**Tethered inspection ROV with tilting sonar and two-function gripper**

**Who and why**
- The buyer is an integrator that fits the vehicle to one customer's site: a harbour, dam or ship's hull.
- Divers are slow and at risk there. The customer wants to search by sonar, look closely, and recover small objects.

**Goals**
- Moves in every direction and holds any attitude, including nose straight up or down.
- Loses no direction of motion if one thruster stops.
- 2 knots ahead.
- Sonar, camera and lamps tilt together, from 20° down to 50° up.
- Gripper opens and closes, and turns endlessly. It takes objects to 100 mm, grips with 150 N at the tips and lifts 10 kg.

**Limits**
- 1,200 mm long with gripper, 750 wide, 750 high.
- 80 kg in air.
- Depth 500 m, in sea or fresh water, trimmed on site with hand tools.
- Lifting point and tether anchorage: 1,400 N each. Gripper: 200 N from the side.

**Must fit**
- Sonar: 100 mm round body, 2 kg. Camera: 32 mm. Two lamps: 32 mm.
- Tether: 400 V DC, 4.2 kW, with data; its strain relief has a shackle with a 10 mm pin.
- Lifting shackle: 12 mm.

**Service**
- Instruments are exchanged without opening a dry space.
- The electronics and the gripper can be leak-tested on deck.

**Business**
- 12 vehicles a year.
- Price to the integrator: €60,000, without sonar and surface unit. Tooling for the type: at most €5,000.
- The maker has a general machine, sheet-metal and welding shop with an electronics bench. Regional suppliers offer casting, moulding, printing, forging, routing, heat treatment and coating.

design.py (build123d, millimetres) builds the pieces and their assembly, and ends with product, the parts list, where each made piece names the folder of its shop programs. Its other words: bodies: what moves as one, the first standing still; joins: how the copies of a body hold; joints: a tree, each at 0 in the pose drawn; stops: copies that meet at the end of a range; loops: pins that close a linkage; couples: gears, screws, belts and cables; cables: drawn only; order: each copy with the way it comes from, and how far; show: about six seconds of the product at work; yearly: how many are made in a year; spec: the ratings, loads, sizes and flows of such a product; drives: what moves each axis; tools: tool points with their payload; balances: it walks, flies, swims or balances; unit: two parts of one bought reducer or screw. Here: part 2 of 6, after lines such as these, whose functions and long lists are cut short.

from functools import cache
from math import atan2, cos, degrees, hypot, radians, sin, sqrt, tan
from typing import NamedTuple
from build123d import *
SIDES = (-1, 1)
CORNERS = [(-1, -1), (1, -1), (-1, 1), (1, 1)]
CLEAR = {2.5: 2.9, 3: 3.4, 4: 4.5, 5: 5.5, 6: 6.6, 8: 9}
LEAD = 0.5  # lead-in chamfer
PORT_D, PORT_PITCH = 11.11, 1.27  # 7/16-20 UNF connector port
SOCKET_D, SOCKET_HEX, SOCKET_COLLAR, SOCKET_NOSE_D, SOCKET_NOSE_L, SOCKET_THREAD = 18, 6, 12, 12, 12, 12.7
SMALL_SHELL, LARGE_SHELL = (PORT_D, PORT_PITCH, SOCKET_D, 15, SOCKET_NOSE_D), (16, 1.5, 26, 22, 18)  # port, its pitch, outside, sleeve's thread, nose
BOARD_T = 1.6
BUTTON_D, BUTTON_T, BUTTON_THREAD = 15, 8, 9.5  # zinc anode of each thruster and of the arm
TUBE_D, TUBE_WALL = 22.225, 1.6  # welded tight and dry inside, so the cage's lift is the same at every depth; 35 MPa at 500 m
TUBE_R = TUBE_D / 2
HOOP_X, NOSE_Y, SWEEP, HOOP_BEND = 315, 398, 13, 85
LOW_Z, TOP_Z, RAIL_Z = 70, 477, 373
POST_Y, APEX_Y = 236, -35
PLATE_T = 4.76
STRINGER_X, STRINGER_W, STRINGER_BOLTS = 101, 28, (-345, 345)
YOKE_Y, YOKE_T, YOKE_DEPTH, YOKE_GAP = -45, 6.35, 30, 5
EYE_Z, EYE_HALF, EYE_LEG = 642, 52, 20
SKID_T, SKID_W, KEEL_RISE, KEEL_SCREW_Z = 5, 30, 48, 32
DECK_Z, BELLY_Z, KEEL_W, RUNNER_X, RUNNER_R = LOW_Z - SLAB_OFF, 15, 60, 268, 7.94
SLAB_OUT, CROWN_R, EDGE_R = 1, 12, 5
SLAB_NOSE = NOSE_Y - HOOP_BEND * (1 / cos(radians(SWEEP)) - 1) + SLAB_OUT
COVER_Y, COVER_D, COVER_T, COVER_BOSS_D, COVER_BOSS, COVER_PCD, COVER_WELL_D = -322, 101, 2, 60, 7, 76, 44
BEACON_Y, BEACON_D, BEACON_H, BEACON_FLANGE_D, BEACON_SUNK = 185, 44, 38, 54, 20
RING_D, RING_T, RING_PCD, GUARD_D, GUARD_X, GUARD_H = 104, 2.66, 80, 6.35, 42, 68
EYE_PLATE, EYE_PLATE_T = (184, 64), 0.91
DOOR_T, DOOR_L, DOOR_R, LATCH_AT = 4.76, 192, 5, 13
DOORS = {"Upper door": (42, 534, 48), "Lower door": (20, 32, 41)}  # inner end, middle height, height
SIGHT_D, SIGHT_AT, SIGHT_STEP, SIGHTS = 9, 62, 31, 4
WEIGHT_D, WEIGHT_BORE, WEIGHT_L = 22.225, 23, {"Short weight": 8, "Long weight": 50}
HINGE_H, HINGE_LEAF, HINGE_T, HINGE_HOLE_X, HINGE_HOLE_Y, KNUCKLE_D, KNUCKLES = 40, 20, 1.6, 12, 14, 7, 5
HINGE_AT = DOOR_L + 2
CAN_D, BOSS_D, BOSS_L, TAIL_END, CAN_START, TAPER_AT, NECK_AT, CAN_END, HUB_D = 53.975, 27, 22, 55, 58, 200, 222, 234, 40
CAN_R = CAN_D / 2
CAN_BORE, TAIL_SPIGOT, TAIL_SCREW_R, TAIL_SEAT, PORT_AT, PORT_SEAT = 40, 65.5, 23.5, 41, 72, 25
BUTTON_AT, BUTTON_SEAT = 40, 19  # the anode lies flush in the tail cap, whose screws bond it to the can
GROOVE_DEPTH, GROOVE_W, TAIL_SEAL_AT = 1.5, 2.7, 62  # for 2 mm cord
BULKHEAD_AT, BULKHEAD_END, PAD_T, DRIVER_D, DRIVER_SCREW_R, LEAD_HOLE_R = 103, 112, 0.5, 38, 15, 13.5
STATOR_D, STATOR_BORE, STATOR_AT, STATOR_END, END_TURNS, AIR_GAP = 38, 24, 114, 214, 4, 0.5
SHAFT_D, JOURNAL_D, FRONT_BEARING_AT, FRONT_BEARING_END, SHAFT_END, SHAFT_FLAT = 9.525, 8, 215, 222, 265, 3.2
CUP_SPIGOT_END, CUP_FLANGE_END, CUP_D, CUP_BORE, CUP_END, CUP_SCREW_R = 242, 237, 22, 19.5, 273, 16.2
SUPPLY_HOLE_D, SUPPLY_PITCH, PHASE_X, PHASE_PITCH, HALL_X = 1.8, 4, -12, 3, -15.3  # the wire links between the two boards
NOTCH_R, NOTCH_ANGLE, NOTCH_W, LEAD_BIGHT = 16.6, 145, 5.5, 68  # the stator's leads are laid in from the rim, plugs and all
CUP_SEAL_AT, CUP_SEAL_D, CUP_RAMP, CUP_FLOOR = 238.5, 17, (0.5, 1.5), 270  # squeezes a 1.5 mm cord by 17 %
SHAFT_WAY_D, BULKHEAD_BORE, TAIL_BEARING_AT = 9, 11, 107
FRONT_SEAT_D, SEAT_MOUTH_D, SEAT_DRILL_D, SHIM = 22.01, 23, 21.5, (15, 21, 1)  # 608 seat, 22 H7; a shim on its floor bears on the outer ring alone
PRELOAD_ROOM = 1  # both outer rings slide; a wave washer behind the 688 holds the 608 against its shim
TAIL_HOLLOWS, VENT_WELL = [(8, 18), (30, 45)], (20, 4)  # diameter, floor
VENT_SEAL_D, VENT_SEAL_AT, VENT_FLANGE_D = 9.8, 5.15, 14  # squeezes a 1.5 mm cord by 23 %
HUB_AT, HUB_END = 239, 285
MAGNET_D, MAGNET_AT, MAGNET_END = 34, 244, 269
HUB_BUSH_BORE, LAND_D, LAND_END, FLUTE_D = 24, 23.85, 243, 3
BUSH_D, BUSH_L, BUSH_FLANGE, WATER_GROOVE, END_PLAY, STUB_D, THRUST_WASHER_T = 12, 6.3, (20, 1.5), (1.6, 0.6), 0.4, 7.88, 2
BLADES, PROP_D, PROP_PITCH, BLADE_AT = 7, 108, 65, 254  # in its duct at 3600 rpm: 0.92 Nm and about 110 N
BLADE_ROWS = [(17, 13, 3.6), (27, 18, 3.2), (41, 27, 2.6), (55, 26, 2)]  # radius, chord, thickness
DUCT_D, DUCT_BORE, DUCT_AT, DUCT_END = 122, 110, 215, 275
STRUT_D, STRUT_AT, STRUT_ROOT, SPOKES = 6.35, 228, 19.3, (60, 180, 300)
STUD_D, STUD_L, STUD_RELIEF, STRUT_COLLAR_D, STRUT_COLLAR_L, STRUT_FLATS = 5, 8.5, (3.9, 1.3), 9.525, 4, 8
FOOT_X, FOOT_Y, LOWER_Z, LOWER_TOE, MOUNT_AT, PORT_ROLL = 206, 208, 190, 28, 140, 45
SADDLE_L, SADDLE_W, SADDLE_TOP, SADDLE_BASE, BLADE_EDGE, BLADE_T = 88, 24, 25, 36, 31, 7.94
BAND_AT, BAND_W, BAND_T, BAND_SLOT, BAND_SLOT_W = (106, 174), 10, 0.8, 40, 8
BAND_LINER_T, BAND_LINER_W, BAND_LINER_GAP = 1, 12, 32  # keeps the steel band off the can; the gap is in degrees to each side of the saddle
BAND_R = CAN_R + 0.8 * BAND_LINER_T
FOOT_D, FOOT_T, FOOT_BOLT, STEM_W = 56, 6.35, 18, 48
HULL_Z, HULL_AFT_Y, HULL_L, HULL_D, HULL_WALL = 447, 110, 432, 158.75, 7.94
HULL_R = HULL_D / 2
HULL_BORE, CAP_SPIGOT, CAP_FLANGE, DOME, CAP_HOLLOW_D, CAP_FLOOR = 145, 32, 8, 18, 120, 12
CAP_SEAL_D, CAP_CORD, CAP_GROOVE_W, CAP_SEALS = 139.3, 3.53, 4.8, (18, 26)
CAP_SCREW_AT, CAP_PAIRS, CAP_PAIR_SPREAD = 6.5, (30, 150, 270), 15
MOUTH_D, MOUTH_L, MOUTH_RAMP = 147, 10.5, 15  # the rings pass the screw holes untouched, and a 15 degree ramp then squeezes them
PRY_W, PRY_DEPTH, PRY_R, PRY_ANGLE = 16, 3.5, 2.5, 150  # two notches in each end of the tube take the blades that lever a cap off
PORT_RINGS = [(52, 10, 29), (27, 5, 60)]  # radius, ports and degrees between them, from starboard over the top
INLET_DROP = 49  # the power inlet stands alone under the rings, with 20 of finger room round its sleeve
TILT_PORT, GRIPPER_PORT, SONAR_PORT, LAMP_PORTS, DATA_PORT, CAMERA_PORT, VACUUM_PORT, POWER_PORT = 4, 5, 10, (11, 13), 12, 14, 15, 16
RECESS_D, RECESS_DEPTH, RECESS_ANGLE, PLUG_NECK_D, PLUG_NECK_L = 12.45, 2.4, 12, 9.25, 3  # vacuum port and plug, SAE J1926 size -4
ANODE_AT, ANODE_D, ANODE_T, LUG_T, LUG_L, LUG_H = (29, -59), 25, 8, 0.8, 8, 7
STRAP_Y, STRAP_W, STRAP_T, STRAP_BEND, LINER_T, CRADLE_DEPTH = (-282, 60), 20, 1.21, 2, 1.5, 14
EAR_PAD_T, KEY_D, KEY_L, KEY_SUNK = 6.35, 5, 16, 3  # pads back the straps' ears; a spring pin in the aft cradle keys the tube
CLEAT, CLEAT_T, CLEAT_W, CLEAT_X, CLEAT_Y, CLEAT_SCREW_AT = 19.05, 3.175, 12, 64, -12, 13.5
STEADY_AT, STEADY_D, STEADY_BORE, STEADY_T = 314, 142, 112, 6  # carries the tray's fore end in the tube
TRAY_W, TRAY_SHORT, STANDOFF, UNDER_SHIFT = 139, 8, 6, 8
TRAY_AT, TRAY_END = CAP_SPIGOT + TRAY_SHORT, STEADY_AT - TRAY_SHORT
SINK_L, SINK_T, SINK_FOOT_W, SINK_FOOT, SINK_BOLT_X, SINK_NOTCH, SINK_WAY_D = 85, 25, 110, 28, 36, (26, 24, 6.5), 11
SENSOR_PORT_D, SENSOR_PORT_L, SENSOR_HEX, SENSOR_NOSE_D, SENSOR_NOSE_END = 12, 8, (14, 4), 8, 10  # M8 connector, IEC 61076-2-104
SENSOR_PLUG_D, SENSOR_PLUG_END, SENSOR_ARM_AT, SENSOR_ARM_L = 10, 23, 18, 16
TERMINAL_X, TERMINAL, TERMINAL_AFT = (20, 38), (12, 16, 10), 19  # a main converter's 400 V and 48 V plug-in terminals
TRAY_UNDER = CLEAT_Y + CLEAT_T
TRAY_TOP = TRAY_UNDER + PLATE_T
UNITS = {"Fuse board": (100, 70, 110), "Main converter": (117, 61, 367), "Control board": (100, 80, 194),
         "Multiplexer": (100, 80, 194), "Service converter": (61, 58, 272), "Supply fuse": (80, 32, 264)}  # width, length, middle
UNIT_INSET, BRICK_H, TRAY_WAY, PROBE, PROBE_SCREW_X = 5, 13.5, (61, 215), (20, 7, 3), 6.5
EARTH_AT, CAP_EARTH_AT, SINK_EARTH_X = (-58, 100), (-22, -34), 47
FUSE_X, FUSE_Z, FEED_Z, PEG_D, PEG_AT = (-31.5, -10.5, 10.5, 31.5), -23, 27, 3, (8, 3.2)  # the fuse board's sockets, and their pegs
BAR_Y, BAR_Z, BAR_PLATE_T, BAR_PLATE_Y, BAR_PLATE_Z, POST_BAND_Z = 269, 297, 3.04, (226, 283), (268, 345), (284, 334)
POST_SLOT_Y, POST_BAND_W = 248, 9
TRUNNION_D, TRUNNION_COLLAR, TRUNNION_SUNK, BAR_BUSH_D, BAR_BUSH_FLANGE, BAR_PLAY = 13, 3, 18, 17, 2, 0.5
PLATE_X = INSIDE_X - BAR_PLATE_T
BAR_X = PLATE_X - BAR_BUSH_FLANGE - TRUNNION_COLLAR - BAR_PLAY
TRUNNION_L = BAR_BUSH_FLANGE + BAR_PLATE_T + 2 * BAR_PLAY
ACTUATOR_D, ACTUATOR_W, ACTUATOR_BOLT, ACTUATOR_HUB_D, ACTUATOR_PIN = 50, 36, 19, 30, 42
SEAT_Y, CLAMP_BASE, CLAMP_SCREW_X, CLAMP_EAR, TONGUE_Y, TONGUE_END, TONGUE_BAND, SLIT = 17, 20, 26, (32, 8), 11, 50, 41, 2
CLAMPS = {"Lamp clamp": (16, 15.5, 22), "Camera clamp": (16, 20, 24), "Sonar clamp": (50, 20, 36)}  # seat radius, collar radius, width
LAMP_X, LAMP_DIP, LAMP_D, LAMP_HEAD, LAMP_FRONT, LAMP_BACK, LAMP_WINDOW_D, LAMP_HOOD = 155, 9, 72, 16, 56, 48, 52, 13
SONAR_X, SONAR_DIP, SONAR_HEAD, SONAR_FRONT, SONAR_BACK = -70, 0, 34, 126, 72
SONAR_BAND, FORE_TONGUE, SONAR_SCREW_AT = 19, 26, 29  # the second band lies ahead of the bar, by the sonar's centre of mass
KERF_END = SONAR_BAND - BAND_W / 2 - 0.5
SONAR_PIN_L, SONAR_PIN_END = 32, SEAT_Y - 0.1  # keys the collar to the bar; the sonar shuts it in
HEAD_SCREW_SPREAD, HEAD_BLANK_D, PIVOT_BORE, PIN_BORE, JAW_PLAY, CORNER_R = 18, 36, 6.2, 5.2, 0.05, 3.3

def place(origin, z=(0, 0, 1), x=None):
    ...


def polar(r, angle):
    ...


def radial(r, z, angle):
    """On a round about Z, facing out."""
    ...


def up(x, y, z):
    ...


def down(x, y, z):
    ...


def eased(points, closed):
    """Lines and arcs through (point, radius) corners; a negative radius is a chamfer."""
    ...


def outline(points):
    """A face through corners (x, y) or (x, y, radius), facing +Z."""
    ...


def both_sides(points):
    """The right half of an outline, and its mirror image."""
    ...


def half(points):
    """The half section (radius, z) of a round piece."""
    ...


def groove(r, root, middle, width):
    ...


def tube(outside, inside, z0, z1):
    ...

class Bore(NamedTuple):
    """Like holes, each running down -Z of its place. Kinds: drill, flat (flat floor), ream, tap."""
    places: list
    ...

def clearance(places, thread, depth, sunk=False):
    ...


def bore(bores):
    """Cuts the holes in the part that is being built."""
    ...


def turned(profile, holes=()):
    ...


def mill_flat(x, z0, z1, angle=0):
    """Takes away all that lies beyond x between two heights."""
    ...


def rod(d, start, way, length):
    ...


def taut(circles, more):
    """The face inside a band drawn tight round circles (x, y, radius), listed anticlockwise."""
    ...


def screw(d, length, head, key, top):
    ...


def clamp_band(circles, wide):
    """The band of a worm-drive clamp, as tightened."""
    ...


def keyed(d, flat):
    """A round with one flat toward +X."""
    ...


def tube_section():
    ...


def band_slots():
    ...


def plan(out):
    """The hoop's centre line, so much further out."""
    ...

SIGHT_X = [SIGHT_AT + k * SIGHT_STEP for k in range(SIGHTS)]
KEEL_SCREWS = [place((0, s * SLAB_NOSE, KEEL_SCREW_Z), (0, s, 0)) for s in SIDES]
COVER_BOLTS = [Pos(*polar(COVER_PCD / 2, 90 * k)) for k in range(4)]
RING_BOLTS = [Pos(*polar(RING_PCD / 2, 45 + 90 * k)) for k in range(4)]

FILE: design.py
def make_side_skid():
    with BuildPart() as skid:
        with BuildSketch():
            add(plan(SLAB_OUT - EDGE_R))
            with Locations((RUNNER_X + 4 + HOOP_X / 2, 0)):
                Rectangle(HOOP_X, 2 * NOSE_Y, mode=Mode.INTERSECT)
        extrude(amount=SKID_T)
    return skid.part


def make_keel_skid():
    strip = both_sides([(SLAB_NOSE + SKID_T, 0, EDGE_R + SKID_T), (SLAB_NOSE + SKID_T, KEEL_RISE), (SLAB_NOSE, KEEL_RISE), (SLAB_NOSE, SKID_T, EDGE_R)])
    with BuildPart() as skid:
        extrude(Plane.YZ * outline(strip), SKID_W / 2, both=True)
        bore(KEEL_HOLES)
    return skid.part


KEEL_HOLES = [clearance([at * Pos(0, 0, SKID_T) for at in KEEL_SCREWS], 4, SKID_T, sunk=True)]
DOOR_HOLES = [clearance([up(LATCH_AT, 0, DOOR_T)], 6, DOOR_T, sunk=True),
              Bore([up(HINGE_AT - HINGE_HOLE_X, s * HINGE_HOLE_Y, DOOR_T) for s in SIDES], 4, DOOR_T, "tap", True)]


def make_door(high):
    with BuildPart() as door:
        with BuildSketch():
            RectangleRounded(DOOR_L, high, DOOR_R, align=(Align.MIN, Align.CENTER))
            with Locations(*[(x, 0) for x in SIGHT_X]):
                Circle(SIGHT_D / 2, mode=Mode.SUBTRACT)
        extrude(amount=DOOR_T)
        bore(DOOR_HOLES)
    return door.part


def make_upper_door():
    return make_door(DOORS["Upper door"][2])


def make_lower_door():
    return make_door(DOORS["Lower door"][2])


def make_door_hinge():
    """The doors swing open only for trimming and are screwed shut for a dive: both leaves are one solid, with no joint"""
    with BuildPart() as hinge:
        with Locations((-HINGE_LEAF / 2, 0, DOOR_T + HINGE_T / 2), (HINGE_LEAF / 2, 0, HINGE_T / 2)):
            Box(HINGE_LEAF, HINGE_H, HINGE_T)
        with Locations((1.6, 0, KNUCKLE_D / 2 + 0.5)):
            Cylinder(KNUCKLE_D / 2, HINGE_H, rotation=(90, 0, 0))
            with GridLocations(0, HINGE_H / KNUCKLES, 1, KNUCKLES - 1):
                Box(KNUCKLE_D + 1, 0.4, KNUCKLE_D, align=(Align.CENTER, Align.CENTER, Align.MIN), mode=Mode.SUBTRACT)
        with GridLocations(2 * HINGE_HOLE_X, 2 * HINGE_HOLE_Y, 2, 2):
            Hole(CLEAR[4] / 2)
    return hinge.part


WEIGHTS = {weight: [(0, -long), (WEIGHT_D / 2, -long, -1), (WEIGHT_D / 2, 0, -1), (0, 0)] for weight, long in WEIGHT_L.items()}
# The door's own screw draws a weight out, whichever way round it lies
WEIGHT_THREADS = {"Short weight": [Bore([up(0, 0, 0)], 6, WEIGHT_L["Short weight"], "tap", True)],
                  "Long weight": [Bore([at], 6, 8, "tap") for at in (up(0, 0, 0), down(0, 0, -WEIGHT_L["Long weight"]))]}
COVER = [(0, 0), (COVER_D / 2, 0), (COVER_D / 2, COVER_T, -LEAD), (COVER_BOSS_D / 2, COVER_T), (COVER_BOSS_D / 2, COVER_BOSS, -1), (0, COVER_BOSS)]
COVER_HOLES = [clearance([Pos(0, 0, COVER_T) * at for at in COVER_BOLTS], 6, COVER_T)]


def make_short_weight():
    return turned(WEIGHTS["Short weight"], WEIGHT_THREADS["Short weight"])


def make_long_weight():
    return turned(WEIGHTS["Long weight"], WEIGHT_THREADS["Long weight"])


def make_top_cover():
    return turned(COVER, COVER_HOLES)


def make_eye_plate():
    with BuildPart() as plate:
        with BuildSketch():
            SlotOverall(*EYE_PLATE)
            Rectangle(2 * EYE_HALF + 2, YOKE_T + 1, mode=Mode.SUBTRACT)
        extrude(amount=EYE_PLATE_T)
    return plate.part


def make_beacon_ring():
    with BuildPart() as ring:
        with BuildSketch():
            Circle(RING_D / 2)
            Circle(BEACON_D / 2 + 0.25, mode=Mode.SUBTRACT)
            with Locations(*RING_BOLTS):
                Circle(CLEAR[4] / 2, mode=Mode.SUBTRACT)
        extrude(amount=RING_T)
    return ring.part


GUARD_PATH = [(Vector(GUARD_X, 0, 0), 0), (Vector(GUARD_X, 0, GUARD_H), GUARD_X), (Vector(-GUARD_X, 0, GUARD_H), GUARD_X), (Vector(-GUARD_X, 0, 0), 0)]


def make_beacon_guard():
    with BuildPart() as guard:
        with BuildSketch():
            with Locations((GUARD_X, 0)):
                Circle(GUARD_D / 2)
        sweep(path=Wire(eased(GUARD_PATH, False)))
    return guard.part


def make_beacon():
    return turned([(0, -BEACON_SUNK), (BEACON_FLANGE_D / 2, -BEACON_SUNK), (BEACON_FLANGE_D / 2, 0), (BEACON_D / 2, 0), (BEACON_D / 2, BEACON_H, 8), (0, BEACON_H)])


# Thruster: a brushless motor in a dry can turns the propeller through a magnetic coupling

TAIL_CAP = [(3, VENT_SEAL_AT), (VENT_SEAL_D / 2, VENT_SEAL_AT), (VENT_SEAL_D / 2, VENT_WELL[1]), (VENT_WELL[0] / 2, VENT_WELL[1]), (VENT_WELL[0] / 2, 0),
            (BOSS_D / 2, 0, -1), (BOSS_D / 2, BOSS_L), (CAN_R, BOSS_L + 7, 20), (CAN_R, TAIL_END), (CAN_BORE / 2 - 0.03, TAIL_END),
            *groove(CAN_BORE / 2 - 0.03, CAN_BORE / 2 - GROOVE_DEPTH, TAIL_SEAL_AT, GROOVE_W), (CAN_BORE / 2 - 0.03, TAIL_SPIGOT, -LEAD),
            (TAIL_HOLLOWS[1][0] / 2, TAIL_SPIGOT), *[(TAIL_HOLLOWS[i][0] / 2, TAIL_HOLLOWS[k][1]) for i, k in ((1, 1), (0, 1), (0, 0))], (3, TAIL_HOLLOWS[0][1])]
TAIL_THREAD = Bore([down(0, 0, VENT_WELL[1])], 6, TAIL_HOLLOWS[0][1] - VENT_WELL[1], "tap", True)
TAIL_HOLES = [Bore([down(*polar(TAIL_SCREW_R, a), BOSS_L) for a in SPOKES], 7.5, TAIL_SEAT - BOSS_L, "flat"),
              clearance([down(*polar(TAIL_SCREW_R, a), TAIL_SEAT) for a in SPOKES], 3, TAIL_END - TAIL_SEAT)]
TAIL_BUTTON_HOLES = [Bore([radial(CAN_R, BUTTON_AT, 0)], BUTTON_D + 1, CAN_R - BUTTON_SEAT, "flat"), Bore([radial(BUTTON_SEAT, BUTTON_AT, 0)], 4, BUTTON_THREAD, "tap")]
CUP_SPIGOT_R, SEAT_END, SEAT_FLOOR = CUP_BORE / 2 - 0.02, FRONT_BEARING_END + 0.4, FRONT_BEARING_END + SHIM[2]
CAN = [(CAN_BORE / 2, CAN_START, -LEAD), (CAN_R, CAN_START), (CAN_R, TAPER_AT, 20), (HUB_D / 2, NECK_AT), (HUB_D / 2, CAN_END), (CUP_SPIGOT_R, CAN_END),
       *groove(CUP_SPIGOT_R, CUP_SEAL_D / 2, CUP_SEAL_AT, 2), (CUP_SPIGOT_R, CUP_SPIGOT_END, -LEAD), (SHAFT_WAY_D / 2, CUP_SPIGOT_END), (SHAFT_WAY_D / 2, SEAT_FLOOR),
       (SEAT_DRILL_D / 2, SEAT_FLOOR), (SEAT_DRILL_D / 2, SEAT_END), (FRONT_SEAT_D / 2, SEAT_END), (FRONT_SEAT_D / 2, STATOR_END + 0.3),
       (SEAT_MOUTH_D / 2, STATOR_END), (STATOR_D / 2, STATOR_END), (STATOR_D / 2, BULKHEAD_END, -0.3), (CAN_BORE / 2, BULKHEAD_END)]
CAN_HOLES = [Bore([down(*polar(TAIL_SCREW_R, a), CAN_START) for a in SPOKES], 3, 9, "tap"),
             Bore([up(*polar(CUP_SCREW_R, a + 60), CAN_END) for a in SPOKES], 3, 6, "tap"),
             Bore([radial(CAN_R, PORT_AT, 0)], SOCKET_D + 1, CAN_R - PORT_SEAT, "flat"),
             Bore([radial(PORT_SEAT, PORT_AT, 0)], PORT_D, 7, "tap", True, fine=PORT_PITCH)]
STRUT_HOLES = [Bore([radial(HUB_D / 2, STRUT_AT, a) for a in SPOKES], 10, HUB_D / 2 - STRUT_ROOT, "flat"),
               Bore([radial(STRUT_ROOT, STRUT_AT, a) for a in SPOKES], STUD_D, STUD_L + 1.5, "tap")]
PRELOAD_AT = TAIL_BEARING_AT - PRELOAD_ROOM
BEARING_PLATE = [(BULKHEAD_BORE / 2, BULKHEAD_AT), (CAN_BORE / 2 - 0.02, BULKHEAD_AT, -0.3), (CAN_BORE / 2 - 0.02, BULKHEAD_END, -0.3), (8.005, BULKHEAD_END, -LEAD),
                 (8.005, PRELOAD_AT), (BULKHEAD_BORE / 2, PRELOAD_AT)]  # 688 seat, 16 H7
BEARING_PLATE_HOLES = [Bore([down(0, s * DRIVER_SCREW_R, BULKHEAD_AT) for s in SIDES], 2.5, BULKHEAD_END - BULKHEAD_AT, "tap", True),
                       Bore([down(s * LEAD_HOLE_R, 0, BULKHEAD_AT) for s in SIDES], 9, BULKHEAD_END - BULKHEAD_AT, through=True)]
SHAFT = [(0, BULKHEAD_END - 6), (JOURNAL_D / 2, BULKHEAD_END - 6, -LEAD), (JOURNAL_D / 2, BULKHEAD_END), (SHAFT_D / 2, BULKHEAD_END),
         (SHAFT_D / 2, FRONT_BEARING_AT), (JOURNAL_D / 2, FRONT_BEARING_AT), (JOURNAL_D / 2, SHAFT_END, -LEAD), (0, SHAFT_END)]
SHAFT_THREAD = Bore([up(0, 0, SHAFT_END)], 3, 9, "tap")
HUB_FLOOR, STUB_END = CUP_END + END_PLAY + BUSH_FLANGE[1], HUB_END + BUSH_FLANGE[1] + END_PLAY
CUP = [(CUP_BORE / 2, CAN_END + CUP_RAMP[1]), (CUP_BORE / 2 + CUP_RAMP[0], CAN_END), (HUB_D / 2 + 0.3, CAN_END), (HUB_D / 2 + 0.3, CUP_FLANGE_END),
       (LAND_D / 2, CUP_FLANGE_END), (LAND_D / 2, LAND_END, -0.3), (CUP_D / 2, LAND_END), (CUP_D / 2, CUP_END, -LEAD),
       (STUB_D / 2, CUP_END), (STUB_D / 2, STUB_END, -0.3), (0, STUB_END), (0, CUP_FLOOR), (CUP_BORE / 2, CUP_FLOOR)]
CUP_THREAD = Bore([up(0, 0, STUB_END)], 4, 8.5, "tap")
CUP_HOLES = [clearance([up(*polar(CUP_SCREW_R, a + 60), CUP_FLANGE_END) for a in SPOKES], 3, CUP_FLANGE_END - CAN_END, sunk=True)]
PROPELLER_BUSH = [(JOURNAL_D / 2, BUSH_FLANGE[1]), (BUSH_FLANGE[0] / 2, BUSH_FLANGE[1]), (BUSH_FLANGE[0] / 2, 0), (BUSH_D / 2 + 0.03, 0),
                  (BUSH_D / 2 + 0.03, BUSH_FLANGE[1] - BUSH_L, -0.3), (JOURNAL_D / 2, BUSH_FLANGE[1] - BUSH_L)]
HUB_BUSH = [(HUB_BUSH_BORE / 2, HUB_AT, -0.3), (MAGNET_D / 2 + 0.04, HUB_AT), (MAGNET_D / 2 + 0.04, MAGNET_AT, -LEAD), (HUB_BUSH_BORE / 2, MAGNET_AT, -0.3)]
PROPELLER_WASHER = [(CLEAR[4] / 2, 0), (BUSH_FLANGE[0] / 2, 0), (BUSH_FLANGE[0] / 2, THRUST_WASHER_T, -LEAD), (CLEAR[4] / 2, THRUST_WASHER_T)]
MAGNET_POCKET, BUSH_SEAT = Bore([down(0, 0, HUB_AT)], MAGNET_D, HUB_FLOOR - HUB_AT, "flat"), Bore([down(0, 0, HUB_FLOOR)], BUSH_D, HUB_END - HUB_FLOOR, "ream", True)
DUCT = [(DUCT_D / 2 - 2.5, DUCT_AT), (DUCT_D / 2, DUCT_AT, 1.5), (DUCT_D / 2, DUCT_AT + 32, 200), (DUCT_BORE / 2 + 2, DUCT_END, 1), (DUCT_BORE / 2, DUCT_END),
        (DUCT_BORE / 2, DUCT_AT + 6, 10)]
DUCT_HOLES = [clearance([radial(DUCT_D / 2, STRUT_AT, a) for a in SPOKES], 3, 7, sunk=True)]
STRUT_L = DUCT_BORE / 2 - STRUT_ROOT - 0.07
STRUT = [(0, -STUD_L), (STUD_D / 2, -STUD_L, -LEAD), (STUD_D / 2, -STUD_RELIEF[1]), (STUD_RELIEF[0] / 2, -STUD_RELIEF[1]), (STUD_RELIEF[0] / 2, 0),
         (STRUT_COLLAR_D / 2, 0), (STRUT_COLLAR_D / 2, STRUT_COLLAR_L, -LEAD), (STRUT_D / 2, STRUT_COLLAR_L, 0.8), (STRUT_D / 2, STRUT_L, -0.4), (0, STRUT_L)]
STRUT_THREAD = Bore([up(0, 0, STRUT_L)], 3, 7.5, "tap")


def make_tail_cap():
    with BuildPart() as cap:
        revolve(half(TAIL_CAP), Axis.Z)
        bore(TAIL_HOLES + TAIL_BUTTON_HOLES)
    return cap.part


def make_tail_ring():
    with BuildPart() as ring:
        with BuildSketch():
            Circle(CAN_R)
            Circle(CAN_BORE / 2 + 0.15, mode=Mode.SUBTRACT)
            with Locations(*[polar(TAIL_SCREW_R, a) for a in SPOKES]):
                Circle(CLEAR[3] / 2, mode=Mode.SUBTRACT)
        extrude(amount=CAN_START - TAIL_END)
    return ring.part


def make_vent_plug():
    return turned([(0, -3), (3.5, -3, 2), (3.5, 1), (VENT_FLANGE_D / 2, 1, -LEAD), (VENT_FLANGE_D / 2, VENT_WELL[1]), (3, VENT_WELL[1]), (3, TAIL_HOLLOWS[0][1]), (0, TAIL_HOLLOWS[0][1])])


def make_motor_can():
    with BuildPart() as can:
        revolve(half(CAN), Axis.Z)
        bore(CAN_HOLES + STRUT_HOLES)
    return can.part


def lead_notch(angle):
    with BuildSketch() as notch:
        with Locations(polar(NOTCH_R + NOTCH_W, angle)):
            SlotCenterToCenter(2 * NOTCH_W, NOTCH_W, rotation=angle)
    return notch.sketch


def make_bearing_plate():
    with BuildPart() as plate:
        revolve(half(BEARING_PLATE), Axis.Z)
        extrude(lead_notch(-NOTCH_ANGLE), BULKHEAD_END, mode=Mode.SUBTRACT)
        bore(BEARING_PLATE_HOLES)
    return plate.part


def driver_outline():
    with BuildSketch() as disc:
        Circle(DRIVER_D / 2)
        add(lead_notch(NOTCH_ANGLE), mode=Mode.SUBTRACT)
        with Locations(*[(0, s * DRIVER_SCREW_R) for s in SIDES]):
            Circle(1.35, mode=Mode.SUBTRACT)
    return disc.sketch


def make_driver_board():
    with BuildPart() as board:
        extrude(driver_outline(), BOARD_T)
        with Locations(*[(LEAD_HOLE_R, s * SUPPLY_PITCH / 2) for s in SIDES]):
            Hole(SUPPLY_HOLE_D / 2)
    return board.part


def make_plug_board():
    """Stands over the driver board on wire links, and carries the sockets of all its leads, its bulk capacitors and its suppressor."""
    return make_driver_board()


def make_driver_pad():
    with BuildPart() as pad:
        extrude(driver_outline(), PAD_T)
        with Locations(*[(s * (LEAD_HOLE_R + 2), 0) for s in SIDES]):
            Box(12, 10, 2, mode=Mode.SUBTRACT)
    return pad.part


def make_stator():
    return turned(tube(STATOR_D - 0.04, STATOR_BORE, STATOR_AT, STATOR_END))


def make_rotor():
    return turned(tube(STATOR_BORE - 2 * AIR_GAP, SHAFT_D + 0.05, STATOR_AT + END_TURNS, STATOR_END - END_TURNS))


def make_motor_shaft():
    with BuildPart() as shaft:
        revolve(half(SHAFT), Axis.Z)
        with Locations((SHAFT_FLAT, 0, CUP_SPIGOT_END)):
            Box(JOURNAL_D, JOURNAL_D, SHAFT_END, align=(Align.MIN, Align.CENTER, Align.MIN), mode=Mode.SUBTRACT)
        bore([SHAFT_THREAD])
    return shaft.part


def make_inner_magnet():
    """Driven by the shaft's flat; its screw draws it against the shaft's end."""
    with BuildPart() as magnet:
        revolve(half(tube(CUP_BORE - 2 * AIR_GAP, 0, MAGNET_AT, MAGNET_END)), Axis.Z)
        extrude(keyed(JOURNAL_D + 0.04, SHAFT_FLAT + 0.02), SHAFT_END, mode=Mode.SUBTRACT)
        bore([clearance([up(0, 0, MAGNET_END)], 3, MAGNET_END - SHAFT_END, sunk=True)])
    return magnet.part


def make_outer_magnet():
    return turned(tube(MAGNET_D - 0.1, CUP_D + 2 * AIR_GAP, MAGNET_AT, HUB_FLOOR))


def make_barrier_cup():
    with BuildPart() as cup:
        revolve(half(CUP), Axis.Z)
        bore([CUP_THREAD, *CUP_HOLES])
    return cup.part


def make_propeller_bush():
    """One goes into each end of the hub's narrow bore; their flanges take the thrust ahead and astern, and the grooves flush them with sea water."""
    with BuildPart() as bush:
        revolve(half(PROPELLER_BUSH), Axis.Z)
        with BuildSketch(Plane.XY.offset(BUSH_FLANGE[1])):
            for angle in (0, 90):
                Rectangle(HUB_D, WATER_GROOVE[0], rotation=angle)
        extrude(amount=-WATER_GROOVE[1], mode=Mode.SUBTRACT)
    return bush.part


def make_hub_bush():
    """Carries the hub's mouth on the cup's raised land; its flutes let water and grit through."""
    with BuildPart() as bush:
        revolve(half(HUB_BUSH), Axis.Z)
        with Locations(*[(*polar(HUB_BUSH_BORE / 2, a), MAGNET_AT) for a in SPOKES]):
            Hole(FLUTE_D / 2)
    return bush.part


def make_propeller_washer():
    return turned(PROPELLER_WASHER)


@cache
def make_right_propeller():
    with BuildPart() as blade:
        for r, chord, thick in BLADE_ROWS:
            with BuildSketch(Plane((r, 0, BLADE_AT), x_dir=(0, radians(360) * r, PROP_PITCH), z_dir=(1, 0, 0))):
                make_face([Edge.make_ellipse(chord / 2, thick / 2, start_angle=a, end_angle=a + 180) for a in (0, 180)])
        loft()
        Cylinder(PROP_D / 2, 2 * DUCT_END, rotation=(0, 0, 180), mode=Mode.INTERSECT)
    with BuildPart() as propeller:
        revolve(half([(0, HUB_AT), (HUB_D / 2, HUB_AT), (HUB_D / 2, HUB_END, 7), (0, HUB_END)]), Axis.Z)
        with PolarLocations(0, BLADES, start_angle=180 / BLADES):
            add(blade.part)
        bore([MAGNET_POCKET, BUSH_SEAT])
    return propeller.part


def make_left_propeller():
    with BuildPart() as propeller:
        mirror(make_right_propeller(), Plane.XZ)
    return propeller.part


def make_duct():
    with BuildPart() as duct:
        revolve(half(DUCT), Axis.Z)
        bore(DUCT_HOLES)
    return duct.part


def make_duct_strut():
    with BuildPart() as strut:
        revolve(half(STRUT), Axis.Z)
        for angle in (90, 270):
            mill_flat(STRUT_FLATS / 2, 0, STRUT_COLLAR_L, angle)
        bore([STRUT_THREAD])
    return strut.part


def make_thruster_saddle():
    """Keeps the aluminium can off its blade."""
    with BuildPart() as saddle:
        with BuildSketch():
            add(outline([(SADDLE_TOP, -SADDLE_W / 2), (SADDLE_BASE, -SADDLE_W / 2), (SADDLE_BASE, SADDLE_W / 2), (SADDLE_TOP, SADDLE_W / 2)]))
            Circle(CAN_R, mode=Mode.SUBTRACT)
            with Locations((BLADE_EDGE, 0)):
                Rectangle(SADDLE_BASE, BLADE_T + 0.3, align=(Align.MIN, Align.CENTER), mode=Mode.SUBTRACT)
        extrude(amount=SADDLE_L / 2, both=True)
    return saddle.part


def make_band_liner():
    with BuildPart() as liner:
        section = half(tube(CAN_D + 2 * BAND_LINER_T, CAN_D, -BAND_LINER_W / 2, BAND_LINER_W / 2))
        revolve(Rot(0, 0, BAND_LINER_GAP) * section, Axis.Z, 360 - 2 * BAND_LINER_GAP)
    return liner.part


def make_thruster_band():
    corner = 0.05
    circles = [(0, 0, BAND_R), (SADDLE_BASE, -SADDLE_W / 2, corner), (BAND_SLOT, -BLADE_T / 2, corner), (BAND_SLOT, BLADE_T / 2, corner), (SADDLE_BASE, SADDLE_W / 2, corner)]
    return clamp_band(circles, BAND_W)

def make_pedestal_blade():
    head, foot = SADDLE_L / 2 + 2, LOWER_Z - DECK_Z - FOOT_T
    edge = [(BLADE_EDGE, head, 2), (BAND_SLOT + 15, head, 4), (BAND_SLOT + 18, STEM_W / 2, 6), (foot, STEM_W / 2)]
    with BuildPart() as blade:
        with BuildSketch():
            add(outline([(x, MOUNT_AT - y, *r) for x, y, *r in edge] + [(x, MOUNT_AT + y, *r) for x, y, *r in reversed(edge)]))
            add(band_slots(), mode=Mode.SUBTRACT)
        extrude(amount=BLADE_T)
    return blade.part


def make_pedestal_foot():
    with BuildPart() as foot:
        with BuildSketch():
            Circle(FOOT_D / 2)
            with Locations(*[(s * FOOT_BOLT, 0) for s in SIDES]):
                Circle(CLEAR[6] / 2, mode=Mode.SUBTRACT)
        extrude(amount=FOOT_T)
    return foot.part


# Electronics housing

HULL_INSIDE = HULL_R - HULL_WALL
MOUTH = [(MOUTH_D / 2, 0, -LEAD), (MOUTH_D / 2, MOUTH_L), (HULL_BORE / 2, MOUTH_L + (MOUTH_D - HULL_BORE) / 2 / tan(radians(MOUTH_RAMP))),
         (HULL_BORE / 2, CAP_SPIGOT + 1), (HULL_INSIDE, CAP_SPIGOT + 3)]
HULL_TUBE = [(HULL_R, 0, -LEAD), (HULL_R, HULL_L, -LEAD), *[(r, HULL_L - z, *edge) for r, z, *edge in MOUTH], *MOUTH[::-1]]
CAP_ANGLES = [a + s * CAP_PAIR_SPREAD for a in CAP_PAIRS for s in SIDES]
HULL_SCREWS = [radial(HULL_R, z, a) for z in (CAP_SCREW_AT, HULL_L - CAP_SCREW_AT) for a in CAP_ANGLES]
HULL_HOLES = [clearance(HULL_SCREWS, 4, HULL_WALL), Bore([radial(HULL_R, HULL_AFT_Y - STRAP_Y[1], 90)], KEY_D + 0.2, KEY_SUNK)]
SPIGOT_R, STEP_R = HULL_BORE / 2 - 0.04, MOUTH_D / 2 - 0.1  # the spigot is H8/f7
CAP_PLUG = [(HULL_R, 0), (STEP_R, 0), (STEP_R, MOUTH_L, -LEAD), (SPIGOT_R, MOUTH_L), *[p for z in CAP_SEALS for p in groove(SPIGOT_R, CAP_SEAL_D / 2, z, CAP_GROOVE_W)],
            (SPIGOT_R, CAP_SPIGOT, -1), (CAP_HOLLOW_D / 2, CAP_SPIGOT), (CAP_HOLLOW_D / 2, CAP_FLOOR, 2), (0, CAP_FLOOR)]
FRONT_CAP = [(0, -CAP_FLANGE - DOME), (HULL_R * 0.62, -CAP_FLANGE - DOME, 100), (HULL_R, -CAP_FLANGE, 6), *CAP_PLUG]
VACUUM_THREAD = Bore([down(0, 0, -CAP_FLANGE)], PORT_D, CAP_FLANGE + CAP_FLOOR, "tap", True, fine=PORT_PITCH)
RECESS_R, CORE_R = RECESS_D / 2 - RECESS_DEPTH * tan(radians(RECESS_ANGLE)), VACUUM_THREAD.drill_d / 2
REAR_CAP = [(RECESS_D / 2, -CAP_FLANGE), (HULL_R, -CAP_FLANGE, -1), *CAP_PLUG[:-1], (CORE_R, CAP_FLOOR), (CORE_R, RECESS_DEPTH + RECESS_R - CORE_R - CAP_FLANGE),
            (RECESS_R, RECESS_DEPTH - CAP_FLANGE)]
CAP_THREADS = Bore([radial(STEP_R, CAP_SCREW_AT, a) for a in CAP_ANGLES], 4, 8.5, "tap")
PORTS = [polar(r, 90 + ((n - 1) / 2 - k) * step) for r, n, step in PORT_RINGS for k in range(n)] + [(0, 0), (0, -INLET_DROP)]
SENSOR_THREAD = Bore([up(0, 0, CAP_FLOOR)], 10, 11, "tap", fine=1)
FRONT_CAP_HOLES = [CAP_THREADS, SENSOR_THREAD, Bore([down(0, 0, -CAP_FLANGE - DOME)], 6, DOME + CAP_FLANGE, through=True),
                   Bore([down(*polar(12, 90 * k), -CAP_FLANGE - DOME) for k in range(4)], 5, 8, "tap"),
                   Bore([up(s * SINK_BOLT_X, 0, CAP_FLOOR) for s in SIDES], 6, 14, "tap")]
REAR_CAP_HOLES = [Bore([down(*p, -CAP_FLANGE) for p in PORTS[:VACUUM_PORT]], PORT_D, CAP_FLANGE + CAP_FLOOR, "tap", True, fine=PORT_PITCH),
                  Bore([down(*PORTS[POWER_PORT], -CAP_FLANGE)], LARGE_SHELL[0], CAP_FLANGE + CAP_FLOOR, "tap", True, fine=LARGE_SHELL[1]),
                  Bore([down(s * ANODE_AT[0], ANODE_AT[1], -CAP_FLANGE) for s in SIDES], 5, 9.5, "tap"), CAP_THREADS,
                  Bore([up(s * CLEAT_X, 0, CAP_SPIGOT) for s in SIDES], 4, 8.5, "tap"), Bore([up(*CAP_EARTH_AT, CAP_FLOOR)], 4, 7, "tap")]
CLEAT_HOLES = [clearance([up(0, -CLEAT_Y, CLEAT_T), place((0, 0, CLEAT_SCREW_AT), (0, -1, 0))], 4, CLEAT_T)]
STEADY_HOLES = [Bore([up(s * CLEAT_X, 0, STEADY_T) for s in SIDES], 4, STEADY_T, "tap", True),
                Bore([up(s * PROBE_SCREW_X, -CLEAT_X, STEADY_T) for s in SIDES], 3, STEADY_T, "tap", True)]
PROBE_HOLES = clearance([up(s * PROBE_SCREW_X, 0, PROBE[2]) for s in SIDES], 3, PROBE[2])


def unit_seat(unit, side):
    """The middle of a unit's seat on the top (1) or underside (-1) of the tray; the main converters' are on the heat block."""
    if unit == "Main converter":
        return place((0, side * SINK_T / 2, UNITS[unit][2]), (0, side, 0), (side, 0, 0))
    return place((0, TRAY_TOP if side > 0 else TRAY_UNDER, UNITS[unit][2] + UNDER_SHIFT * (side < 0)), (0, side, 0), (side, 0, 0))


def unit_holes(unit):
    return [(sx * (UNITS[unit][0] / 2 - UNIT_INSET), sy * (UNITS[unit][1] / 2 - UNIT_INSET)) for sx, sy in CORNERS]


BOARD_SEATS = [("Fuse board", 1), ("Fuse board", -1), ("Control board", 1)]
BRICK_SEATS, CONVERTER_SEATS = [("Service converter", 1), ("Multiplexer", -1), ("Supply fuse", -1)], [("Main converter", 1), ("Main converter", -1)]
BOARD_POSTS, BRICK_POSTS, CONVERTER_POSTS = ([unit_seat(*seat) * Pos(*p) for seat in seats for p in unit_holes(seat[0])]
                                             for seats in (BOARD_SEATS, BRICK_SEATS, CONVERTER_SEATS))
HEAT_BLOCK_HOLES = [Bore([place((s * SINK_BOLT_X, SINK_L, 0), (0, 1, 0)) for s in SIDES], 11, SINK_L - SINK_FOOT, "flat"),
                    Bore([place((0, SINK_L, 0), (0, 1, 0))], SINK_WAY_D, SINK_L - SINK_NOTCH[1], through=True),
                    Bore([place((SINK_EARTH_X, SINK_L, 0), (0, 1, 0), (1, 0, 0))], 4, 7, "tap"),
                    Bore([place((0, SINK_L, 0), (0, 1, 0))], SENSOR_PORT_D, SENSOR_PORT_L + 2, "tap", fine=1),
                    Bore([side(x, HULL_L - CAP_FLOOR - UNITS["Main converter"][2] + y, z) for side, z in ((up, SINK_T / 2), (down, -SINK_T / 2))
                          for x, y in unit_holes("Main converter")], 3, 6, "tap"),
                    clearance([place((s * SINK_BOLT_X, 0, 0), (0, -1, 0)) for s in SIDES], 6, SINK_FOOT)]
TRAY_PLACE = place((0, TRAY_TOP, 0), (0, -1, 0), (1, 0, 0))
TRAY_HOLES = [Bore([up(at.position.X, at.position.Z, PLATE_T) for at in BOARD_POSTS + BRICK_POSTS], 3, PLATE_T, "tap", True),
              Bore([up(s * CLEAT_X, z, PLATE_T) for z in (CAP_SPIGOT + CLEAT_SCREW_AT, STEADY_AT - CLEAT_SCREW_AT) for s in SIDES] + [up(*EARTH_AT, PLATE_T)],
                   4, PLATE_T, "tap", True)]
STRAP_R, STRAP_TOP = HULL_R + 0.8 * LINER_T, TOP_Z - PLATE_T / 2 - HULL_Z
CRADLE_FOOT, STRAP_REACH = STRAP_TOP + PLATE_T, STRINGER_X + 11
CRADLE_HOLES = [Bore([place((s * STRINGER_X, CRADLE_FOOT, STRAP_W / 2), (0, -1, 0)) for s in SIDES], 6, 16, "tap"),
                Bore([radial(HULL_R, STRAP_W / 2, 90) * down(0, 0, -LEAD)], KEY_D, CRADLE_DEPTH + LEAD, "ream", True)]


def make_housing_tube():
    with BuildPart() as hull:
        revolve(half(HULL_TUBE), Axis.Z)
        with BuildSketch(Plane(radial(0, 0, PRY_ANGLE))):
            with Locations((0, 0), (HULL_L, 0)):
                RectangleRounded(2 * PRY_DEPTH, PRY_W, PRY_R)
        extrude(amount=HULL_D, both=True, mode=Mode.SUBTRACT)
        bore(HULL_HOLES)
    return hull.part


def make_front_cap():
    with BuildPart() as cap:
        revolve(half(FRONT_CAP), Axis.Z)
        bore(FRONT_CAP_HOLES)
    return cap.part


def make_rear_cap():
    with BuildPart() as cap:
        revolve(half(REAR_CAP), Axis.Z)
        bore([*REAR_CAP_HOLES, VACUUM_THREAD])
    return cap.part


def make_depth_sensor():
    return turned([(0, -8), (5, -8), (5, 0), (11, 0), (11, 18, -1), (0, 18)])


def make_vacuum_plug():
    """Its O-ring lies on the neck, and the port's recess squeezes it by a quarter."""
    neck = PLUG_NECK_D / 2
    return screw(PORT_D, SOCKET_THREAD, [(PORT_D / 2, -PLUG_NECK_L), (neck, PORT_D / 2 - neck - PLUG_NECK_L), (neck, 0), (8, 0), (8, 6, -1)], 6, 6)


def make_sensor_socket():
    """Ends the depth sensor's lead on the heat block's after face."""
    with BuildPart() as socket:
        revolve(half(tube(SENSOR_PORT_D, 0, -SENSOR_PORT_L, 0)), Axis.Z)
        with BuildSketch():
            RegularPolygon(SENSOR_HEX[0] / 2, 6, major_radius=False)
        extrude(amount=SENSOR_HEX[1])
        revolve(half(tube(SENSOR_NOSE_D, 0, SENSOR_HEX[1], SENSOR_NOSE_END)), Axis.Z)
    return socket.part


def make_sensor_plug():
    r, nose, rim = SENSOR_PLUG_D / 2, SENSOR_NOSE_D / 2, SENSOR_HEX[1] + LEAD
    with BuildPart() as plug:
        revolve(half([(0, SENSOR_NOSE_END), (nose, SENSOR_NOSE_END), (nose, rim), (r, rim), (r, SENSOR_PLUG_END, -LEAD), (0, SENSOR_PLUG_END)]), Axis.Z)
        add(rod(SENSOR_NOSE_D, (0, 0, SENSOR_ARM_AT), (1, 0, 0), SENSOR_ARM_L))
    return plug.part


def make_tray_cleat():
    with BuildPart() as cleat:
        extrude(Plane.YZ * outline([(0, 0), (CLEAT, 0), (CLEAT, CLEAT_T), (CLEAT_T, CLEAT_T), (CLEAT_T, CLEAT), (0, CLEAT)]), CLEAT_W / 2, both=True)
        bore(CLEAT_HOLES)
    return cleat.part


def make_tray():
    with BuildPart() as tray:
        with BuildSketch():
            add(outline(both_sides([(TRAY_W / 2 - 16, TRAY_AT + 28, 8), (TRAY_W / 2 - 16, TRAY_AT, 2), (TRAY_W / 2, TRAY_AT, 2), (TRAY_W / 2, TRAY_END, 8)])))
            with Locations(*[(s * TRAY_WAY[0], TRAY_WAY[1]) for s in SIDES]):
                SlotOverall(40, 7, rotation=90, mode=Mode.SUBTRACT)
        extrude(amount=PLATE_T)
        bore(TRAY_HOLES)
    return tray.part


def make_earth_lug():
    with BuildPart() as lug:
        extrude(taut([(0, 0, 4), (0, -LUG_L, 2.2)], 0), LUG_T, dir=(0, 0, 1))
        Hole(2.15)
        add(rod(4, (0, -LUG_L, 0), (0, 0, 1), LUG_H))
    return lug.part


def make_tray_steady():
    return turned(tube(STEADY_D, STEADY_BORE, 0, STEADY_T), STEADY_HOLES)


def make_leak_probe():
    with BuildPart() as probe:
        Box(*PROBE, align=(Align.CENTER, Align.CENTER, Align.MIN))
        bore([PROBE_HOLES])
    return probe.part


def make_heat_block():
    """Stands on the front cap's floor, astride the depth sensor. Y runs aft."""
    edge, (notch_w, notch_depth, notch_r) = UNITS["Main converter"][0] / 2, SINK_NOTCH
    with BuildPart() as block:
        extrude(outline(both_sides([(notch_w / 2, notch_depth, notch_r), (notch_w / 2, 0), (SINK_FOOT_W / 2, 0), (edge, notch_depth), (edge, SINK_L)])),
                SINK_T / 2, both=True)
        bore(HEAT_BLOCK_HOLES)
    return block.part


def make_unit(unit, high):
    with BuildPart() as block:
        with BuildSketch():
            RectangleRounded(*UNITS[unit][:2], 3)
            with Locations(*unit_holes(unit)):
                Circle(1.6, mode=Mode.SUBTRACT)
        extrude(amount=high)
    return block.part


def make_main_converter():
    with BuildPart() as converter:
        add(make_unit("Main converter", BRICK_H))
        with Locations(*[(s * x, TERMINAL_AFT, BRICK_H) for s in SIDES for x in TERMINAL_X]):
            Box(*TERMINAL, align=(Align.CENTER, Align.CENTER, Align.MIN))
    return converter.part


def make_standoff():
    with BuildPart() as post:
        with BuildSketch():
            RegularPolygon(2.75, 6, major_radius=False)
        extrude(amount=STANDOFF)
        add(rod(3, (0, 0, 0), (0, 0, -1), 4.5))
        bore([Bore([up(0, 0, STANDOFF)], 3, STANDOFF - 1, "flat")])
    return post.part


def make_fuse_board():
    with BuildPart() as board:
        add(make_unit("Fuse board", BOARD_T))
        with Locations(*[(x + s * PEG_AT[0], -FUSE_Z - PEG_AT[1]) for x in FUSE_X for s in SIDES]):
            Hole(PEG_D / 2)
    return board.part


def make_control_board():
    return make_unit("Control board", BOARD_T)


def make_housing_cradle():
    reach = STRINGER_X + 12
    with BuildPart() as cradle:
        with BuildSketch():
            add(outline(both_sides([(reach, CRADLE_FOOT), (reach, CRADLE_FOOT + 26, 8), (40, HULL_R + CRADLE_DEPTH, 40)])))
            Circle(HULL_R, mode=Mode.SUBTRACT)
        extrude(amount=STRAP_W)
        bore(CRADLE_HOLES)
    return cradle.part


def make_housing_strap():
    outer, reach = STRAP_R + STRAP_T, STRAP_REACH
    section = both_sides([(outer, -outer, outer), (outer, STRAP_TOP - STRAP_T, STRAP_BEND), (reach, STRAP_TOP - STRAP_T), (reach, STRAP_TOP),
                          (STRAP_R, STRAP_TOP, STRAP_BEND + STRAP_T), (STRAP_R, -STRAP_R, STRAP_R)])
    with BuildPart() as strap:
        extrude(outline(section), STRAP_W)
        bore([clearance([place((s * STRINGER_X, STRAP_TOP, STRAP_W / 2), (0, 1, 0)) for s in SIDES], 6, STRAP_T)])
    return strap.part


def make_ear_pad():
    """Backs a strap's ear right up to its bend. X runs outboard from the screw."""
    inner, outer = STRAP_R + STRAP_T + STRAP_BEND - STRINGER_X, STRAP_REACH - STRINGER_X
    with BuildPart() as pad:
        extrude(outline([(inner, -STRAP_W / 2, 1), (outer, -STRAP_W / 2, 1), (outer, STRAP_W / 2, 1), (inner, STRAP_W / 2, 1)]), EAR_PAD_T)
        Hole(CLEAR[6] / 2)
    return pad.part


def make_strap_liner():
    with BuildPart() as liner:
        revolve(half(tube(HULL_D + 2 * LINER_T, HULL_D, 0, STRAP_W)), Axis((0, 0, 0), (0, 0, -1)), 180)
    return liner.part


# Cross bars and what they carry

BAR_HOLES = [Bore([up(x, 0, TUBE_R) for x in (ACTUATOR_PIN - PLATE_X, SONAR_X)], 5, TUBE_D, "ream", True)]
TRUNNION_END = TRUNNION_COLLAR + TRUNNION_L
TRUNNION = [(0, -TRUNNION_SUNK), (TUBE_R - TUBE_WALL - 0.1, -TRUNNION_SUNK, -1), (TUBE_R - TUBE_WALL - 0.1, 0), (TUBE_R, 0), (TUBE_R, TRUNNION_COLLAR),
            (TRUNNION_D / 2 - 0.05, TRUNNION_COLLAR), (TRUNNION_D / 2 - 0.05, TRUNNION_END, -0.3), (0, TRUNNION_END)]
TRUNNION_THREAD = Bore([up(0, 0, TRUNNION_END)], 8, 16.5, "tap")
BAR_BUSH = [(TRUNNION_D / 2, -BAR_BUSH_FLANGE, -0.3), (TUBE_R, -BAR_BUSH_FLANGE), (TUBE_R, 0), (BAR_BUSH_D / 2 + 0.02, 0),
            (BAR_BUSH_D / 2 + 0.02, BAR_PLATE_T, -0.3), (TRUNNION_D / 2, BAR_PLATE_T)]
BAR_PLATE_HOLES = [Bore([up(BAR_Y, BAR_Z, BAR_PLATE_T)], BAR_BUSH_D, BAR_PLATE_T, "ream", True)]
CLAMP_HOLES = [clearance([place((CLAMP_SCREW_X, -CLAMP_EAR[1], 0), (0, -1, 0))], 5, CLAMP_EAR[1] - SLIT / 2),
               Bore([place((CLAMP_SCREW_X, CLAMP_BASE, 0), (0, 1, 0))], 5, CLAMP_BASE - SLIT / 2, "tap", True)]
SONAR_PIN_HOLES = [Bore([place((0, CLAMP_BASE, 0), (0, 1, 0))], KEY_D, CLAMP_BASE - SONAR_PIN_END + SONAR_PIN_L)]


def make_cross_bar():
    with BuildPart() as bar:
        extrude(Plane.YZ * tube_section(), BAR_X, both=True)
        bore(BAR_HOLES)
    return bar.part


def make_trunnion():
    return turned(TRUNNION, [TRUNNION_THREAD])


def make_bar_bush():
    return turned(BAR_BUSH)


def make_bar_plate():
    """X is the distance from the vehicle's middle, Y the height."""
    (y0, y1), (z0, z1) = BAR_PLATE_Y, BAR_PLATE_Z
    with BuildPart() as plate:
        with BuildSketch():
            add(outline([(y0, z0, 3), (y1, z0, 12), (y1, BAR_Z + 30, 12), (POST_SLOT_Y + 10, BAR_Z + 30, 3), (POST_SLOT_Y + 10, z1, 3), (y0, z1, 3)]))
            with Locations(*[(POST_SLOT_Y + 1.6, z) for z in POST_BAND_Z]):
                Rectangle(3.2, POST_BAND_W + 2, mode=Mode.SUBTRACT)
            with Locations(*[(BAR_Y, BAR_Z + s * ACTUATOR_BOLT) for s in SIDES]):
                Circle(CLEAR[5] / 2, mode=Mode.SUBTRACT)
        extrude(amount=BAR_PLATE_T)
        bore(BAR_PLATE_HOLES)
    return plate.part


def make_post_band():
    inner = TUBE_R + BAR_PLATE_T
    circles = [(0, 0, TUBE_R), (inner, BAR_PLATE_Y[0] - POST_Y, 0.05), (inner, POST_SLOT_Y - POST_Y, 0.05), (TUBE_R, POST_SLOT_Y - POST_Y, 0.05)]
    return clamp_band(circles, POST_BAND_W)


def make_tilt_actuator():
    """A hollow-shaft worm drive. Z runs inboard from its plate, X downward"""
    with BuildPart() as case:
        revolve(half([(0, 2), (ACTUATOR_D / 2, 2), (ACTUATOR_D / 2, ACTUATOR_W, 3), (0, ACTUATOR_W)]), Axis.Z)
        add(rod(20, (-22, -24, 20), (1, 0, 0), 50))
        add(rod(30, (24, -24, 20), (1, 0, 0), 80))
        with Locations(*[(s * ACTUATOR_BOLT, 0, 1) for s in SIDES]):
            Cylinder(5, 2)
        Hole(TUBE_R + 2.1)
        bore([Bore([down(s * ACTUATOR_BOLT, 0, 0) for s in SIDES], 5, 11, "flat")])
    return case.part


def make_tilt_hub():
    with BuildPart() as hub:
        revolve(half([(TUBE_R + 0.03, 7), (TUBE_R + 2.05, 7), (TUBE_R + 2.05, ACTUATOR_W + 0.2), (ACTUATOR_HUB_D / 2, ACTUATOR_W + 0.2),
                      (ACTUATOR_HUB_D / 2, ACTUATOR_PIN + 6), (TUBE_R + 0.03, ACTUATOR_PIN + 6)]), Axis.Z)
        bore([Bore([radial(ACTUATOR_HUB_D / 2, ACTUATOR_PIN, 0)], 5, ACTUATOR_HUB_D, through=True)])
    return hub.part


def bar_clamp(name, fore_tongue=0):
    """A slit collar on the bar (Z), with a seat along X and a tongue for each band."""
    seat, collar, wide = CLAMPS[name]
    heel = [(-fore_tongue, CLAMP_BASE), (-fore_tongue, TONGUE_Y), (-collar, TONGUE_Y, CORNER_R)] if fore_tongue else [(-collar, CLAMP_BASE)]
    with BuildPart() as clamp:
        extrude(outline([*heel, (-collar, -collar, collar), (collar - 2, -collar, collar - 12), (collar - 2, -CLAMP_EAR[1], CORNER_R),
                         (CLAMP_EAR[0], -CLAMP_EAR[1]), (CLAMP_EAR[0], TONGUE_Y, CORNER_R), (TONGUE_END, TONGUE_Y), (TONGUE_END, CLAMP_BASE)]), wide / 2, both=True)
        Hole(TUBE_R)
        add(rod(2 * seat, (-TONGUE_END, SEAT_Y + seat, 0), (1, 0, 0), 3 * TONGUE_END), mode=Mode.SUBTRACT)
        Box(TONGUE_END, SLIT, 2 * wide, align=(Align.MIN, Align.CENTER, Align.CENTER), mode=Mode.SUBTRACT)
        bore(CLAMP_HOLES)
    return clamp.part


def make_lamp_clamp():
    return bar_clamp("Lamp clamp")


def make_camera_clamp():
    return bar_clamp("Camera clamp")


def make_sonar_clamp():
    with BuildPart() as clamp:
        add(bar_clamp("Sonar clamp", FORE_TONGUE))
        with Locations((-KERF_END, TONGUE_Y, 0)):
            Box(FORE_TONGUE, SLIT, TONGUE_END, align=(Align.MAX, Align.MAX, Align.CENTER), mode=Mode.SUBTRACT)
        bore(SONAR_PIN_HOLES)
    return clamp.part


def make_seat_band(name):
    """Round the instrument (Z) and the tongue of its clamp, which lies toward +X."""
    seat, _, wide = CLAMPS[name]
    reach = seat + SEAT_Y - TONGUE_Y
    return clamp_band([(0, 0, seat), (reach, -wide / 2, 0.05), (reach, wide / 2, 0.05)], BAND_W)


def socket_nose(back):
    return [(0, -back - SOCKET_NOSE_L), (SOCKET_NOSE_D / 2, -back - SOCKET_NOSE_L, -LEAD), (SOCKET_NOSE_D / 2, -back)]


def make_lamp():
    neck, window = CLAMPS["Lamp clamp"][0], LAMP_FRONT - LAMP_HOOD - 3
    return turned([*socket_nose(LAMP_BACK), (neck, -LAMP_BACK, 3), (neck, LAMP_HEAD), (LAMP_D / 2 - 1, LAMP_HEAD, 5), (LAMP_D / 2 - 1, LAMP_FRONT - 12),
                   (LAMP_D / 2, LAMP_FRONT - 12), (LAMP_D / 2, LAMP_FRONT, 2), (LAMP_WINDOW_D / 2 + 3, LAMP_FRONT), (LAMP_WINDOW_D / 2, window + 3),
                   (LAMP_WINDOW_D / 2, window), (0, window)])
